Laboratories handle liquid samples by the thousand: they measure them roughly, mix them, spin out the sediment, freeze them and post them. Many workers have one hand busy with a pipette, so they want a vessel that stands on the bench by itself and opens with the other hand.

We need a 50 mL self-standing screw-cap centrifuge tube. It is a cheap consumable, delivered sterile and thrown away after one use, so cost matters a great deal. We expect to sell 5 million pairs a year, each pair being one tube with a white cap and one with a purple cap. The contents must be visible. A companion rack will be made to suit the tube and must keep it from turning while the cap is turned.

| Need | Target or limit |
|---|---|
| Marked volume | 50 mL, with room for water to freeze |
| Marks | at least every 5 mL from 5 to 50 mL, true within 3% |
| Sediment | 0.1 mL gathers in a patch 12 mm across or less |
| Closed height | 120 mm at most (existing freezer boxes) |
| Existing racks and blocks | holes of 29.8 to 31 mm, 36 mm between centres |
| Empty mass, closed | 16 g at most |
| Standing, empty and closed | on a 9° slope |
| Cap travel | free within 1.5 turns |
| Cap torque | opens as delivered with 0.6 N m at most; tube and cap bear 1.2 N m |
| Leaks | none at 95 kPa inside over outside, as for air transport of specimens |
| Spin, 50 mL at 1.2 g/mL | 8,000 x g, in a support that may be specified with the tube; 1,200 x g standing on a flat floor |
| Temperature | -80 to 121 °C; may be autoclaved open |
| Exposure | gamma sterilisation, 70% ethanol, bleach |

The designer's answer:

**What the limits leave open**

The 29.8 mm hole fixes the girth. I make the barrel 29.3 mm at its widest, which leaves 0.25 mm a side. With the girth fixed, volume becomes height, and the 120 mm limit matters.

Water grows by about 9% on freezing, so 50 mL needs 54.5 mL of room. The heaviest filling is 60 g of liquid in a 14 g tube. At 8,000 x g that weighs 5.8 kN (0.074 x 9.81 x 8,000).

**A cone to gather, a skirt to stand on**

A flat bottom would stand by itself, but 0.1 mL of sediment would spread over its whole floor, about 25 mm across. A cone ending in a small flat gathers the same sediment in a patch about 9 mm across.

The cone is 15.5 mm high, with 67.6° included. A sharper one of 40° would be 13 mm taller and hold nearly 4 mL less than the cone and barrel it replaces. The 50 mL mark would rise by almost 7 mm and vanish behind the cap. Lengthening the barrel until it shows again takes the closed height past 121 mm, over the limit.

A cone needs a foot. A separate press-on foot means another tool and ten million more assembly steps a year, so I mould a skirt round the cone in one piece with it. The cone's tip hangs 0.8 mm above the feet, which leaves room for the gate mark.

**Eight sides for one-handed opening**

A round skirt would spin in the rack. A square one, with corners that stay inside the barrel's outline, has its edges only about 10 mm from the axis. The centre of mass of the empty closed tube is about 70 mm up (11 g at 59 mm, 3 g at 112 mm), so the square tips at 8°.

An octagon 25.2 mm across flats has its edges at 12.6 mm and tips at about 10°. It also drops into its socket in any of eight positions. Its rounded corners reach 13.5 mm from the axis. With 0.4 mm of play a side, the socket's flats are at 13.0 mm, so the corners cannot pass. They bear at a lever of about 3.6 mm, and 1.2 N m puts 42 N on each of the eight (1,200 / 8 / 3.6).

Four arched notches, 7 mm wide just above their rounded lower edges and 8.7 mm high, open downward in alternate flats. They give a view of the pellet and let air and wash water out from under the skirt.

**Surviving the spin**

Standing on its feet at 8,000 x g, the tube would fail twice. The feet have about 53 mm² and would see 110 MPa. The free barrel would see 94 MPa of hoop stress (8.1 MPa x 12.8 / 1.1). Polypropylene yields at about 30 MPa.

Thicker walls are no way out: 1.5 mm instead of 1.1 mm already brings the mass to about 17 g. So I keep 1.1 mm and specify an adapter:

- Its bore follows the barrel with 0.1 mm of play a side. The barrel closes that play at 0.7% strain, or about 10 MPa at a modulus of 1,400 MPa, and then rests on the adapter.
- A conical seat carries the cone.
- The skirt hangs free in an octagonal slot.

**Clear polypropylene**

Polystyrene softens below 121 °C. Polycarbonate bears the heat, but at its density the same shape weighs 18.5 g. A clear, radiation-stable medical polypropylene suits the autoclave, ethanol and bleach, and keeps each closed tube at 13.9 g. The caps are of medical polypropylene too, so that lip and neck shrink together in the freezer.

**A thread that lets go quickly**

The thread is 31.5 mm across on a 29.6 mm neck, and the cap must rise 7.9 mm to clear it. With a single start at 3 mm pitch the cap would need 2.6 turns. Two starts give 6 mm a turn, so the cap is free after 1.3 turns and catches every half turn. The lead angle is about 3.6°, against a friction angle of 11° at a friction of 0.2, so the thread holds itself.

**Sealing without a gasket**

A rubber ring would be one more piece in touch with the sample. The rim against the roof alone is a poor seal: 95 kPa over the bore lifts the roof with 55 N (0.095 x 582 mm²) just where it should press.

I put a thin plug lip under the roof, 5 mm long and 0.6 mm thick at its root. A bead at its end is 27.52 mm across and sits in a 27.22 mm bore. With 0.08 mm of tolerance on each, the squeeze stays between 0.14 and 0.46 mm. The mouth opens by 0.3 mm a side over its top 2 mm to lead the bead in. The middle of the bead is in the bore for the last 144° of turning, so the seal is made before the rim meets the roof and stops the cap.

**Marks at their true levels**

There are 19 marks, from 5 to 50 mL in steps of 2.5 mL, long and short by turns. Each height is worked out from the inside shape, because the tapered bore brings the marks closer together towards the top. The 50 mL mark is 102.6 mm up, just under the cap.

Each mark is a groove 0.1 mm deep that takes white ink.

The spin warning runs up the barrel beside the marks in two lines, with capitals about 2 mm high. It is ink on the bare wall, because letters cut like the marks would leave notches along a barrel that the spin stretches round its girth. The model sinks the letters by 0.02 mm only to show them.

**Moulding ten million tubes and ten million caps**

Both pieces are injection moulded in many-cavity tools.

The tube forms in a seamless sleeve on a base insert, with one long core and two splits for the neck thread. A cavity split along its whole length would leave a seam down the barrel. The sleeve asks for 0.5° of draft widening upward, a skirt within the barrel's outline, and notches that open downward. The grooves are undercuts in it. The core draws first, and the barrel then shrinks clear: about 0.2 mm a side when cold (13.9 x 1.5%), and an estimated 0.13 mm when still warm.

The cap has 40 flutes, 0.5 mm deep, for gloved fingers. They run out at the top, so the cap draws from its cavity, and they hold it while the threaded core unscrews. A pin inside the lip draws first, so that the bead can bend inward off the steel. A dimple 0.4 mm deep keeps the gate mark below the roof, where a label may go. One tool serves both colours.

**Assembly**

1. Mould, cool and gauge necks, lips and the tubes' gate marks.
2. Corona-treat the tube, print the marks and the spin warning, and cure the ink.
3. Hold the tube by its octagon and screw the cap to its stop with a clutch head.
4. Sample for leaks, spin and weighed volume.
5. Bag, with the autoclave warning printed on the bag, and irradiate.

Nothing is bought in but resin, colour, ink and bags.

**Check against the brief**

| Target | Verdict |
|---|---|
| 50 mL and freezing room | met: about 57 mL closed |
| Marks | spacing met, every 2.5 mL; accuracy to be tested by weighing |
| Sediment patch | met: about 9 mm |
| Closed height | met: 116.7 mm |
| Racks and blocks | met where the hole's floor has room for the skirt, open for conical floors, which don't (the buyer has yet to say whether such blocks must be served): 29.3 mm barrel; 35 mm caps leave 1 mm between centred neighbours, and can touch in the widest holes |
| Mass | met: 13.9 g |
| 9° slope | met: about 10° |
| Cap travel | met: 1.3 turns |
| Opening torque | to be tested; estimated 0.35 N m, about 0.5 with the tightest lip |
| Bearing 1.2 N m | to be tested |
| 95 kPa | to be tested |
| 8,000 x g | to be tested, in the adapter only |
| 1,200 x g on a flat floor | to be tested; 16 MPa in the feet, 14 in the barrel |
| -80 to 121 °C | to be tested |
| Gamma, ethanol, bleach | to be tested, ink included |
| Low cost | not costed: resin, moulding, printing and irradiation must be priced before release |

These weak spots remain:

- **Spin rating.** At 10,000 x g in the adapter the skirt's root is estimated at 20 to 31 MPa, which reaches yield at the upper end, and the cone yields locally at the edge of the seat. A tube could burst in the rotor, so I rate it at the brief's 8,000 x g and no more. There the root sees 16 to 25 MPa (0.8 x 20 to 31); the spin test must look at the cone's edge too.
- **Conical cups.** The tube must never be spun in a plain conical cup, where the skirt would land on the slope. Such a cup is about as wide as the holes the tube must fit, so no size keeps it out. Every tube therefore says, in the same white ink as its marks, that it spins only in its adapter, at up to 8,000 x g, or on a flat floor, at up to 1,200 x g. That warning is the only guard. The hazard stays open: I must ask the buyer whether print is enough or the foot must change.
- **Rack.** The socket stops turning, but nothing holds the tube down. The rack needs a catch, unless a trial shows that a hand opening the cap leaves the tube in place.
- **Gate.** A mark longer than 0.8 mm would make the tube rock. It must be gauged with the necks, and the gate altered if it breaks off longer.
- **Autoclave.** The cap must be loosened by a full turn, since that is the only vent and at half a turn, 3 mm up, the bead still touches the mouth. A shut tube can burst and scald, so every bag says in print: "Before autoclaving, loosen the cap by a full turn. A shut tube can burst."

design.py (build123d, millimetres) builds the pieces and their assembly, and ends with product, the parts list, where each made piece names the folder of its shop programs. Its other words: bodies: what moves as one, the first standing still; joints: a tree, each at 0 in the pose drawn; holds_by: the pair that keeps a setting, or hand, or load; loose: taken away before the rest moves; stops: copies that meet at the end of a range; order: each copy with the way it comes from, and how far; show: about six seconds of the product at work; comes_out: pulls right out; yearly: how many are made in a year; spec: the ratings, loads, sizes and flows of such a product; lead: screwed in along its way; tolerances: datums, sizes and fits that matter, by piece.

FILE: design.py
import math

from build123d import *


# Tube; heights are from the feet
TUBE_H = 115.5  # to the rim inside the cap
WALL = 1.1  # of barrel, cone and skirt
DRAFT = 0.5
BARREL_D, SHOULDER_Z = 29.3, 104.3  # "tube 50": goes into holes of 29.8 to 31 that have room for the skirt
TIP_D, TIP_Z = 7, 0.8
CONE_H = 15.5
BLEND_R, ROOT_R = 1, 0.25
NECK_D = 29.6  # at the thread's root
MOUTH_LEAD, MOUTH_EASE = 2, 0.3  # lead-in for the plug lip

# Octagonal skirt, which keys into the maker's rack
FLATS, SKIRT_AF, SKIRT_R = 8, 25.2, 1.2
NOTCHES, NOTCH_W, NOTCH_H, NOTCH_DRAFT, FOOT_R = 4, 7, 9, 2, 0.5

# Graduation in mL; angles are from the middle of a notch
FIRST_ML, LAST_ML, STEP_ML = 5, 50, 2.5
TICK_FROM, LONG_TICK, SHORT_TICK = -82, 62, 39
TICK_W, TICK_DEPTH, TICK_R = 0.5, 0.1, 0.05  # a bed for the ink, half as deep as the barrel shrinks off the steel

# Spin limits in x g, and the warning that states them: white ink on the bare barrel, sunk here only to show it
RCF, RCF_ON_SKIRT = 8000, 1200
WARNING = (f"SPIN ONLY IN ITS ADAPTER, UP TO {RCF} x g", f"OR ON A FLAT FLOOR, UP TO {RCF_ON_SKIRT} x g")
WARNING_AT, WARNING_Z, LETTER_H, LINE_GAP, INK = 10, 60, 3, 4, 0.02  # the first is an angle, as for the ticks

# The maker's own right-hand thread
THREAD_D, PITCH, STARTS = 31.5, 3, 2
THREAD_L, THREAD_DROP, FLANK = 7.5, 1.2, 30
TURNS = 1.5  # it is free after 1.3

# Cap; heights are from its lower edge
CAP_D, CAP_H, CAP_DRAFT, CAP_R, EDGE_R = 35, 11.7, 1, 0.7, 0.3
RELIEF_D, RELIEF_H = 32.7, 0.8
RIBS, FLUTE_R, FLUTE_DEPTH, BAND_H = 40, 0.75, 0.5, 1.2
ROOF = 1.2  # flat, for a label
DIMPLE_D, DIMPLE_H, DIMPLE_SLOPE = 5, 0.4, 1  # sinks the gate's mark below the label
LIP_H, LIP_WALL, LIP_EASE = 5, 0.6, 0.05  # plug lip, long and thin so that pressure spreads it
BEAD_W, BEAD_LAND = 1.2, 0.3  # the sealing bead at its end
SQUEEZE, SEAL_BAND = 0.3, 0.08  # on the diameter: of the bead in the bore, and plus or minus on each

# The centrifuge's adapter for skirted tubes: its play a side, and its hole under the gate's mark
BORE_PLAY, SLOT_PLAY, GATE_RELIEF = 0.1, 0.3, 2

SPACING, LEFT_TURN, RIGHT_TURN = 36.2, 35, 14.5

LEAD = PITCH * STARTS
CONE_Z = TIP_Z + CONE_H
CEILING = CAP_H - ROOF
LIP_Z = CEILING - LIP_H
BEAD_Z = LIP_Z + BEAD_W / 2
CAP_Z = TUBE_H - CEILING  # shut, the roof sits on the rim
THREAD_TOP = TUBE_H - THREAD_DROP
THREAD_ENTRY = RELIEF_H + (RELIEF_D - THREAD_D) / 2


def tan(degrees):
    return math.tan(math.radians(degrees))


def barrel_r(z):
    return BARREL_D / 2 - (SHOULDER_Z - z) * tan(DRAFT)


def bore_r(z):
    return barrel_r(z) - WALL


CONE_ANGLE = math.degrees(math.atan2(barrel_r(CONE_Z) - TIP_D / 2, CONE_H))
FLOOR_Z, FLOOR_R = TIP_Z + WALL, TIP_D / 2 - WALL * tan(45 - CONE_ANGLE / 2)
KNEE_Z = CONE_Z + WALL * tan(CONE_ANGLE / 2)  # where the inner cone meets the bore
MOUTH_Z = TUBE_H - MOUTH_LEAD
MOUTH_R = bore_r(MOUTH_Z) + MOUTH_EASE
SEAT_R = bore_r(CAP_Z + BEAD_Z)  # where the bead seals
LIP_R, BEAD_R = SEAT_R - LIP_EASE, SEAT_R + SQUEEZE / 2


def level(ml):
    """The height to which so many millilitres fill the tube."""
    r = bore_r(KNEE_Z)
    in_cone = math.pi / 3 * (KNEE_Z - FLOOR_Z) * (r**2 + r * FLOOR_R + FLOOR_R**2)
    r_level = (r**3 + 3 * tan(DRAFT) * (1000 * ml - in_cone) / math.pi) ** (1 / 3)
    return KNEE_Z + (r_level - r) / tan(DRAFT)


def at_height(sketch, *heights):
    """The corners of a half section that lie at these heights, off the axis."""
    return [v for v in sketch.vertices() if v.X > 0 and any(math.isclose(v.Y, h) for h in heights)]


def octagon(across_flats):
    with BuildSketch() as outline:
        RegularPolygon(across_flats / 2, FLATS, major_radius=False, rotation=180 / FLATS)
        fillet(outline.vertices(), SKIRT_R)
    return outline.sketch


def make_tube():
    with BuildPart() as tube:
        # Cone, barrel and neck
        neck_r, thread_r = NECK_D / 2, THREAD_D / 2
        flank = (thread_r - neck_r) * tan(FLANK)
        with BuildSketch(Plane.XZ) as outside:
            Polygon((0, TIP_Z), (TIP_D / 2, TIP_Z), (barrel_r(CONE_Z), CONE_Z), (BARREL_D / 2, SHOULDER_Z),
                    (neck_r, SHOULDER_Z + neck_r - BARREL_D / 2), (neck_r, THREAD_TOP - THREAD_L - flank),
                    (thread_r, THREAD_TOP - THREAD_L), (thread_r, THREAD_TOP), (neck_r, THREAD_TOP + flank),
                    (neck_r, TUBE_H), (0, TUBE_H), align=None)
            fillet(at_height(outside, TIP_Z), BLEND_R)
            fillet(at_height(outside, THREAD_TOP - THREAD_L - flank, THREAD_TOP + flank), ROOT_R)
        vessel = revolve()

        # Skirt, hollow round the cone
        extrude(octagon(SKIRT_AF), amount=CONE_Z, taper=-DRAFT)
        with BuildPart(mode=Mode.SUBTRACT) as hollow:
            extrude(octagon(SKIRT_AF - 2 * WALL), amount=CONE_Z, taper=DRAFT)
            add(vessel, mode=Mode.SUBTRACT)
            fillet(hollow.edges().filter_by_position(Axis.Z, NOTCH_H, CONE_Z), ROOT_R)

        # Arched notches in every other flat
        arch_z = NOTCH_H - NOTCH_W / 2
        arch_r = NOTCH_W / 2 - arch_z * tan(NOTCH_DRAFT)
        for k in range(NOTCHES):
            with BuildSketch(Plane.XZ.rotated((0, 0, k * 360 / NOTCHES)).offset(SKIRT_AF / 2 - 2 * WALL)):
                with BuildLine():
                    sides = Polyline((-arch_r, arch_z), (-NOTCH_W / 2, 0), (NOTCH_W / 2, 0), (arch_r, arch_z))
                    TangentArc(sides @ 1, sides @ 0, tangent=sides % 1)
                make_face()
            extrude(amount=3 * WALL, mode=Mode.SUBTRACT)
        fillet([e for e in tube.edges().group_by(Axis.Z)[0].filter_by(GeomType.LINE) if math.isclose(e.length, WALL, rel_tol=0.01)], FOOT_R)

        # Bore
        with BuildSketch(Plane.XZ) as inside:
            Polygon((0, FLOOR_Z), (FLOOR_R, FLOOR_Z), (bore_r(KNEE_Z), KNEE_Z), (bore_r(MOUTH_Z), MOUTH_Z),
                    (MOUTH_R, TUBE_H), (0, TUBE_H), align=None)
            fillet(at_height(inside, FLOOR_Z, KNEE_Z), BLEND_R)
        revolve(mode=Mode.SUBTRACT)

        # Ticks: the white lines, engraved, each at the true level of its volume
        for k in range(round((LAST_ML - FIRST_ML) / STEP_ML) + 1):
            z = level(FIRST_ML + k * STEP_ML)
            with BuildSketch(Plane.YZ.rotated((0, 0, TICK_FROM + 180))) as tick:
                with Locations((barrel_r(z), z)):
                    Polygon((-TICK_DEPTH, 0), (TICK_DEPTH, -TICK_W), (TICK_DEPTH, TICK_W), align=None)
                fillet(tick.vertices().group_by(Axis.X)[0], TICK_R)
            revolve(revolution_arc=SHORT_TICK if k % 2 else LONG_TICK, mode=Mode.SUBTRACT)

        # Spin warning, reading up the barrel beside the ticks
        with BuildPart(mode=Mode.SUBTRACT):
            with BuildSketch(Plane.XZ.rotated((0, 0, WARNING_AT)).offset(bore_r(CONE_Z))):
                for k, words in enumerate(WARNING):
                    with Locations(((k - 0.5) * LINE_GAP, WARNING_Z)):
                        Text(words, LETTER_H, rotation=90)
            extrude(amount=2 * WALL)
            with Locations((0, 0, CONE_Z)):
                Cone(barrel_r(CONE_Z) - INK, BARREL_D / 2 - INK, SHOULDER_Z - CONE_Z,
                     align=(Align.CENTER, Align.CENTER, Align.MIN), mode=Mode.SUBTRACT)
    return tube.part


def make_cap():
    with BuildPart() as cap:
        # Roof with its gate dimple, and wall with a relieved mouth
        dimple_r = DIMPLE_D / 2
        with BuildSketch(Plane.XZ) as shell:
            Polygon((RELIEF_D / 2, 0), (CAP_D / 2, 0), (CAP_D / 2 - CAP_H * tan(CAP_DRAFT), CAP_H),
                    (dimple_r, CAP_H), (dimple_r - DIMPLE_SLOPE, CAP_H - DIMPLE_H), (0, CAP_H - DIMPLE_H),
                    (0, CEILING - DIMPLE_H), (dimple_r, CEILING - DIMPLE_H), (dimple_r + DIMPLE_SLOPE, CEILING),
                    (THREAD_D / 2, CEILING), (THREAD_D / 2, THREAD_ENTRY),
                    (RELIEF_D / 2 - RELIEF_H * tan(CAP_DRAFT), RELIEF_H), align=None)
            fillet(at_height(shell, CAP_H), CAP_R)
            fillet(at_height(shell, 0, CEILING), EDGE_R)
        revolve()

        # Plug lip: its bead seals in the bore before the rim meets the roof
        taper = LIP_H * tan(DRAFT)
        with BuildSketch(Plane.XZ):
            Polygon((LIP_R, CEILING), (LIP_R - LIP_WALL, CEILING), (LIP_R - LIP_WALL + taper, LIP_Z), (LIP_R - taper, LIP_Z),
                    (BEAD_R, BEAD_Z - BEAD_LAND / 2), (BEAD_R, BEAD_Z + BEAD_LAND / 2), (LIP_R - taper, LIP_Z + BEAD_W), align=None)
        revolve()
        fillet(cap.edges(Select.LAST).filter_by_position(Axis.Z, CEILING - 0.01, CEILING + 0.01), EDGE_R)

        # Flutes between the ribs, from the band up
        with BuildPart(mode=Mode.PRIVATE) as flute:
            Cylinder(FLUTE_R, CAP_H, align=(Align.CENTER, Align.CENTER, Align.MIN))
            Sphere(FLUTE_R)
        flute_z = BAND_H + FLUTE_R
        with PolarLocations(CAP_D / 2 - flute_z * tan(CAP_DRAFT) + FLUTE_R - FLUTE_DEPTH, RIBS):
            with Locations(Location((0, 0, flute_z), (0, -CAP_DRAFT, 0))):
                add(flute.part, mode=Mode.SUBTRACT)
    return cap.part


LEFT_X, RIGHT_X = -SPACING / 2, SPACING / 2

if __name__ == "__main__":
    tube, cap = make_tube(), make_cap()
    assembly = Compound(children=[
        Location((LEFT_X, 0, 0), (0, 0, LEFT_TURN)) * tube,  # Tube-1
        Location((RIGHT_X, 0, 0), (0, 0, RIGHT_TURN)) * tube,  # Tube-2
        Location((LEFT_X, 0, CAP_Z)) * cap,  # White cap-1
        Location((RIGHT_X, 0, CAP_Z)) * cap,  # Purple cap-1
    ])

# A rounded two-start closure thread, only as deep as NECK_D, and no ISO form; drawn plain and without its play
NECK_THREAD = {"male": True, "d": THREAD_D, "pitch": PITCH, "starts": STARTS, "from": [0, 0, THREAD_TOP], "to": [0, 0, THREAD_TOP - THREAD_L]}
CAP_THREAD = {"male": False, "d": THREAD_D, "pitch": PITCH, "starts": STARTS, "from": [0, 0, THREAD_ENTRY], "to": [0, 0, CEILING]}
OPEN = 360 * TURNS
LIP_OUT = round(360 * (MOUTH_Z - CAP_Z - BEAD_Z) / LEAD)  # degrees until the bead leaves the bore
LIP_FREE = LIP_OUT + round(360 * MOUTH_LEAD * (BEAD_R - bore_r(MOUTH_Z)) / MOUTH_EASE / LEAD)  # and until it leaves the lead-in
LIFT, GRIP_Z, HOLE_DEPTH = 30, 90, 80
PAIRS = [("white cap", "White cap-1", "left tube", "Tube-1", LEFT_X), ("purple cap", "Purple cap-1", "right tube", "Tube-2", RIGHT_X)]


def cap_acts(joint, cap, tube, x):
    """Torque in N mm against degrees: the rim on the roof, the lip's drag, then the free thread."""
    hands = {"joint": joint, "grip": cap, "at": [x, -CAP_D / 2, CAP_Z + CAP_H / 2], "hold": tube, "by": [[cap, tube]],
             "source": "shut at the top of the usual 100 to 600; the lip's drag worked at a friction of 0.2"}
    seated, free = [15, 280], [[LIP_FREE, 10], [OPEN, 10]]
    return [{"act": "screw cap open", "from": 0, "to": OPEN, "curve": [[0, 0], [3, 350], seated, [LIP_OUT, 240], *free], **hands},
            {"act": "screw cap close", "from": OPEN, "to": 0,
             "curve": [*reversed(free), [LIP_OUT, 300], [LIP_OUT - 10, 240], seated, [0, 600]], **hands}]


product = {
    "name": "50 mL self-standing screw-cap centrifuge tube",
    "yearly": 5_000_000,
    "pieces": {
        "Tube": {"folder": "tube", "material": "PP medical", "finish": "clear", "threads": [NECK_THREAD]},
        "White cap": {"folder": "cap", "material": "PP medical", "finish": "#eee6e6 plastic", "threads": [CAP_THREAD]},
        "Purple cap": {"folder": "cap", "material": "PP medical", "finish": "#9a48b0 plastic", "threads": [CAP_THREAD]},
    },
    "bodies": {"left tube": ["Tube-1"], "right tube": ["Tube-2"], "white cap": ["White cap-1"], "purple cap": ["Purple cap-1"]},
    "joints": [
        {"name": "lift", "type": "slide", "on": "left tube", "moves": "right tube", "at": [RIGHT_X, 0, 0], "axis": [0, 0, 1],
         "range": [0, LIFT], "loose": True},
        # Past its range a cap is lifted straight off; its lip's bead springs in by the squeeze where it overlaps the bore
        *[{"name": joint, "type": "screw", "on": body, "moves": joint, "at": [x, 0, TUBE_H], "axis": [0, 0, 1], "pitch": LEAD,
           "range": [0, OPEN], "comes_out": True, "holds_by": [cap, tube]} for joint, cap, body, tube, x in PAIRS],
    ],
    "stops": [{"joint": joint, "at": 0, "between": [cap, tube]} for joint, cap, body, tube, x in PAIRS],
    "order": [{"put": ["Tube-1"]}, {"put": ["Tube-2"], "from": [0, 0, 1], "travel": LIFT},
              *[{"put": [cap], "from": [0, 0, 1], "travel": CAP_H, "lead": LEAD, "at": [x, 0, TUBE_H]} for joint, cap, body, tube, x in PAIRS]],
    "show": [{"move": {"white cap": OPEN}, "seconds": 1.5}, {"move": {"purple cap": OPEN}, "seconds": 1.5},
             {"move": {"white cap": 0, "purple cap": 0}, "seconds": 1.5},
             {"move": {"lift": LIFT}, "seconds": 0.8}, {"move": {"lift": 0}, "seconds": 0.8}],
    "tolerances": {
        "Tube": {"features": [{"at": [SEAT_R, 0, CAP_Z + BEAD_Z], "size": [-SEAL_BAND, SEAL_BAND]}]},
        **{cap: {"features": [{"at": [BEAD_R, 0, BEAD_Z], "size": [-SEAL_BAND, SEAL_BAND]}]} for cap in ("White cap", "Purple cap")},
    },
    "spec": {
        "size": [SPACING + CAP_D, CAP_D, TUBE_H + ROOF],
        "grams": 27.8,  # both tubes, empty
        "mates": [["Tube-2", "tube 50"]],
        "wetted": ["Tube-1", "Tube-2", "White cap-1", "Purple cap-1"],
        "meets": ["water", "ethanol", "bleach", "autoclave"],  # autoclaved with the cap loosened
        "range_c": [-80, 121],
        "rcf": RCF,  # bedded in the adapter below, which is the centrifuge's; never in a plain conical cup
        "rcf_adapter": {  # a bore that follows the barrel, and a seat for the whole cone with an octagonal slot in which the skirt hangs free
            "bore_at_cone": round(2 * (barrel_r(CONE_Z) + BORE_PLAY), 1), "bore_draft": DRAFT, "seat_angle": round(2 * CONE_ANGLE, 1),
            "seat_floor": TIP_D, "gate_relief": GATE_RELIEF,
            "slot_across_flats": [round(SKIRT_AF - 2 * (WALL + SLOT_PLAY), 1), round(SKIRT_AF + 2 * SLOT_PLAY, 1)]},
        "rcf_on_skirt": RCF_ON_SKIRT,
        "bar": 0.95,  # a leak test, not a working pressure
        "loads": [{"in": "Tube-1", "bar": 0.95}, {"joint": "white cap", "newton_metres": 1.6}],
        "acts": [
            {"act": "lift", "joint": "lift", "from": 0, "to": LIFT, "grip": "Tube-2", "at": [RIGHT_X, -barrel_r(GRIP_Z), GRIP_Z],
             "by": ["weight"], "curve": [[0, 0.14], [LIFT, 0.14]], "source": "worked"},
            *[act for joint, cap, body, tube, x in PAIRS for act in cap_acts(joint, cap, tube, x)],
            {"act": "tube from hole", "mate": "tube 50 hole", "from": 0, "to": HOLE_DEPTH, "grip": "Tube-2",
             "at": [RIGHT_X, -barrel_r(GRIP_Z), GRIP_Z], "by": ["weight"], "curve": [[0, 0.14], [HOLE_DEPTH, 0.14]], "source": "worked"},
        ],
    },
}
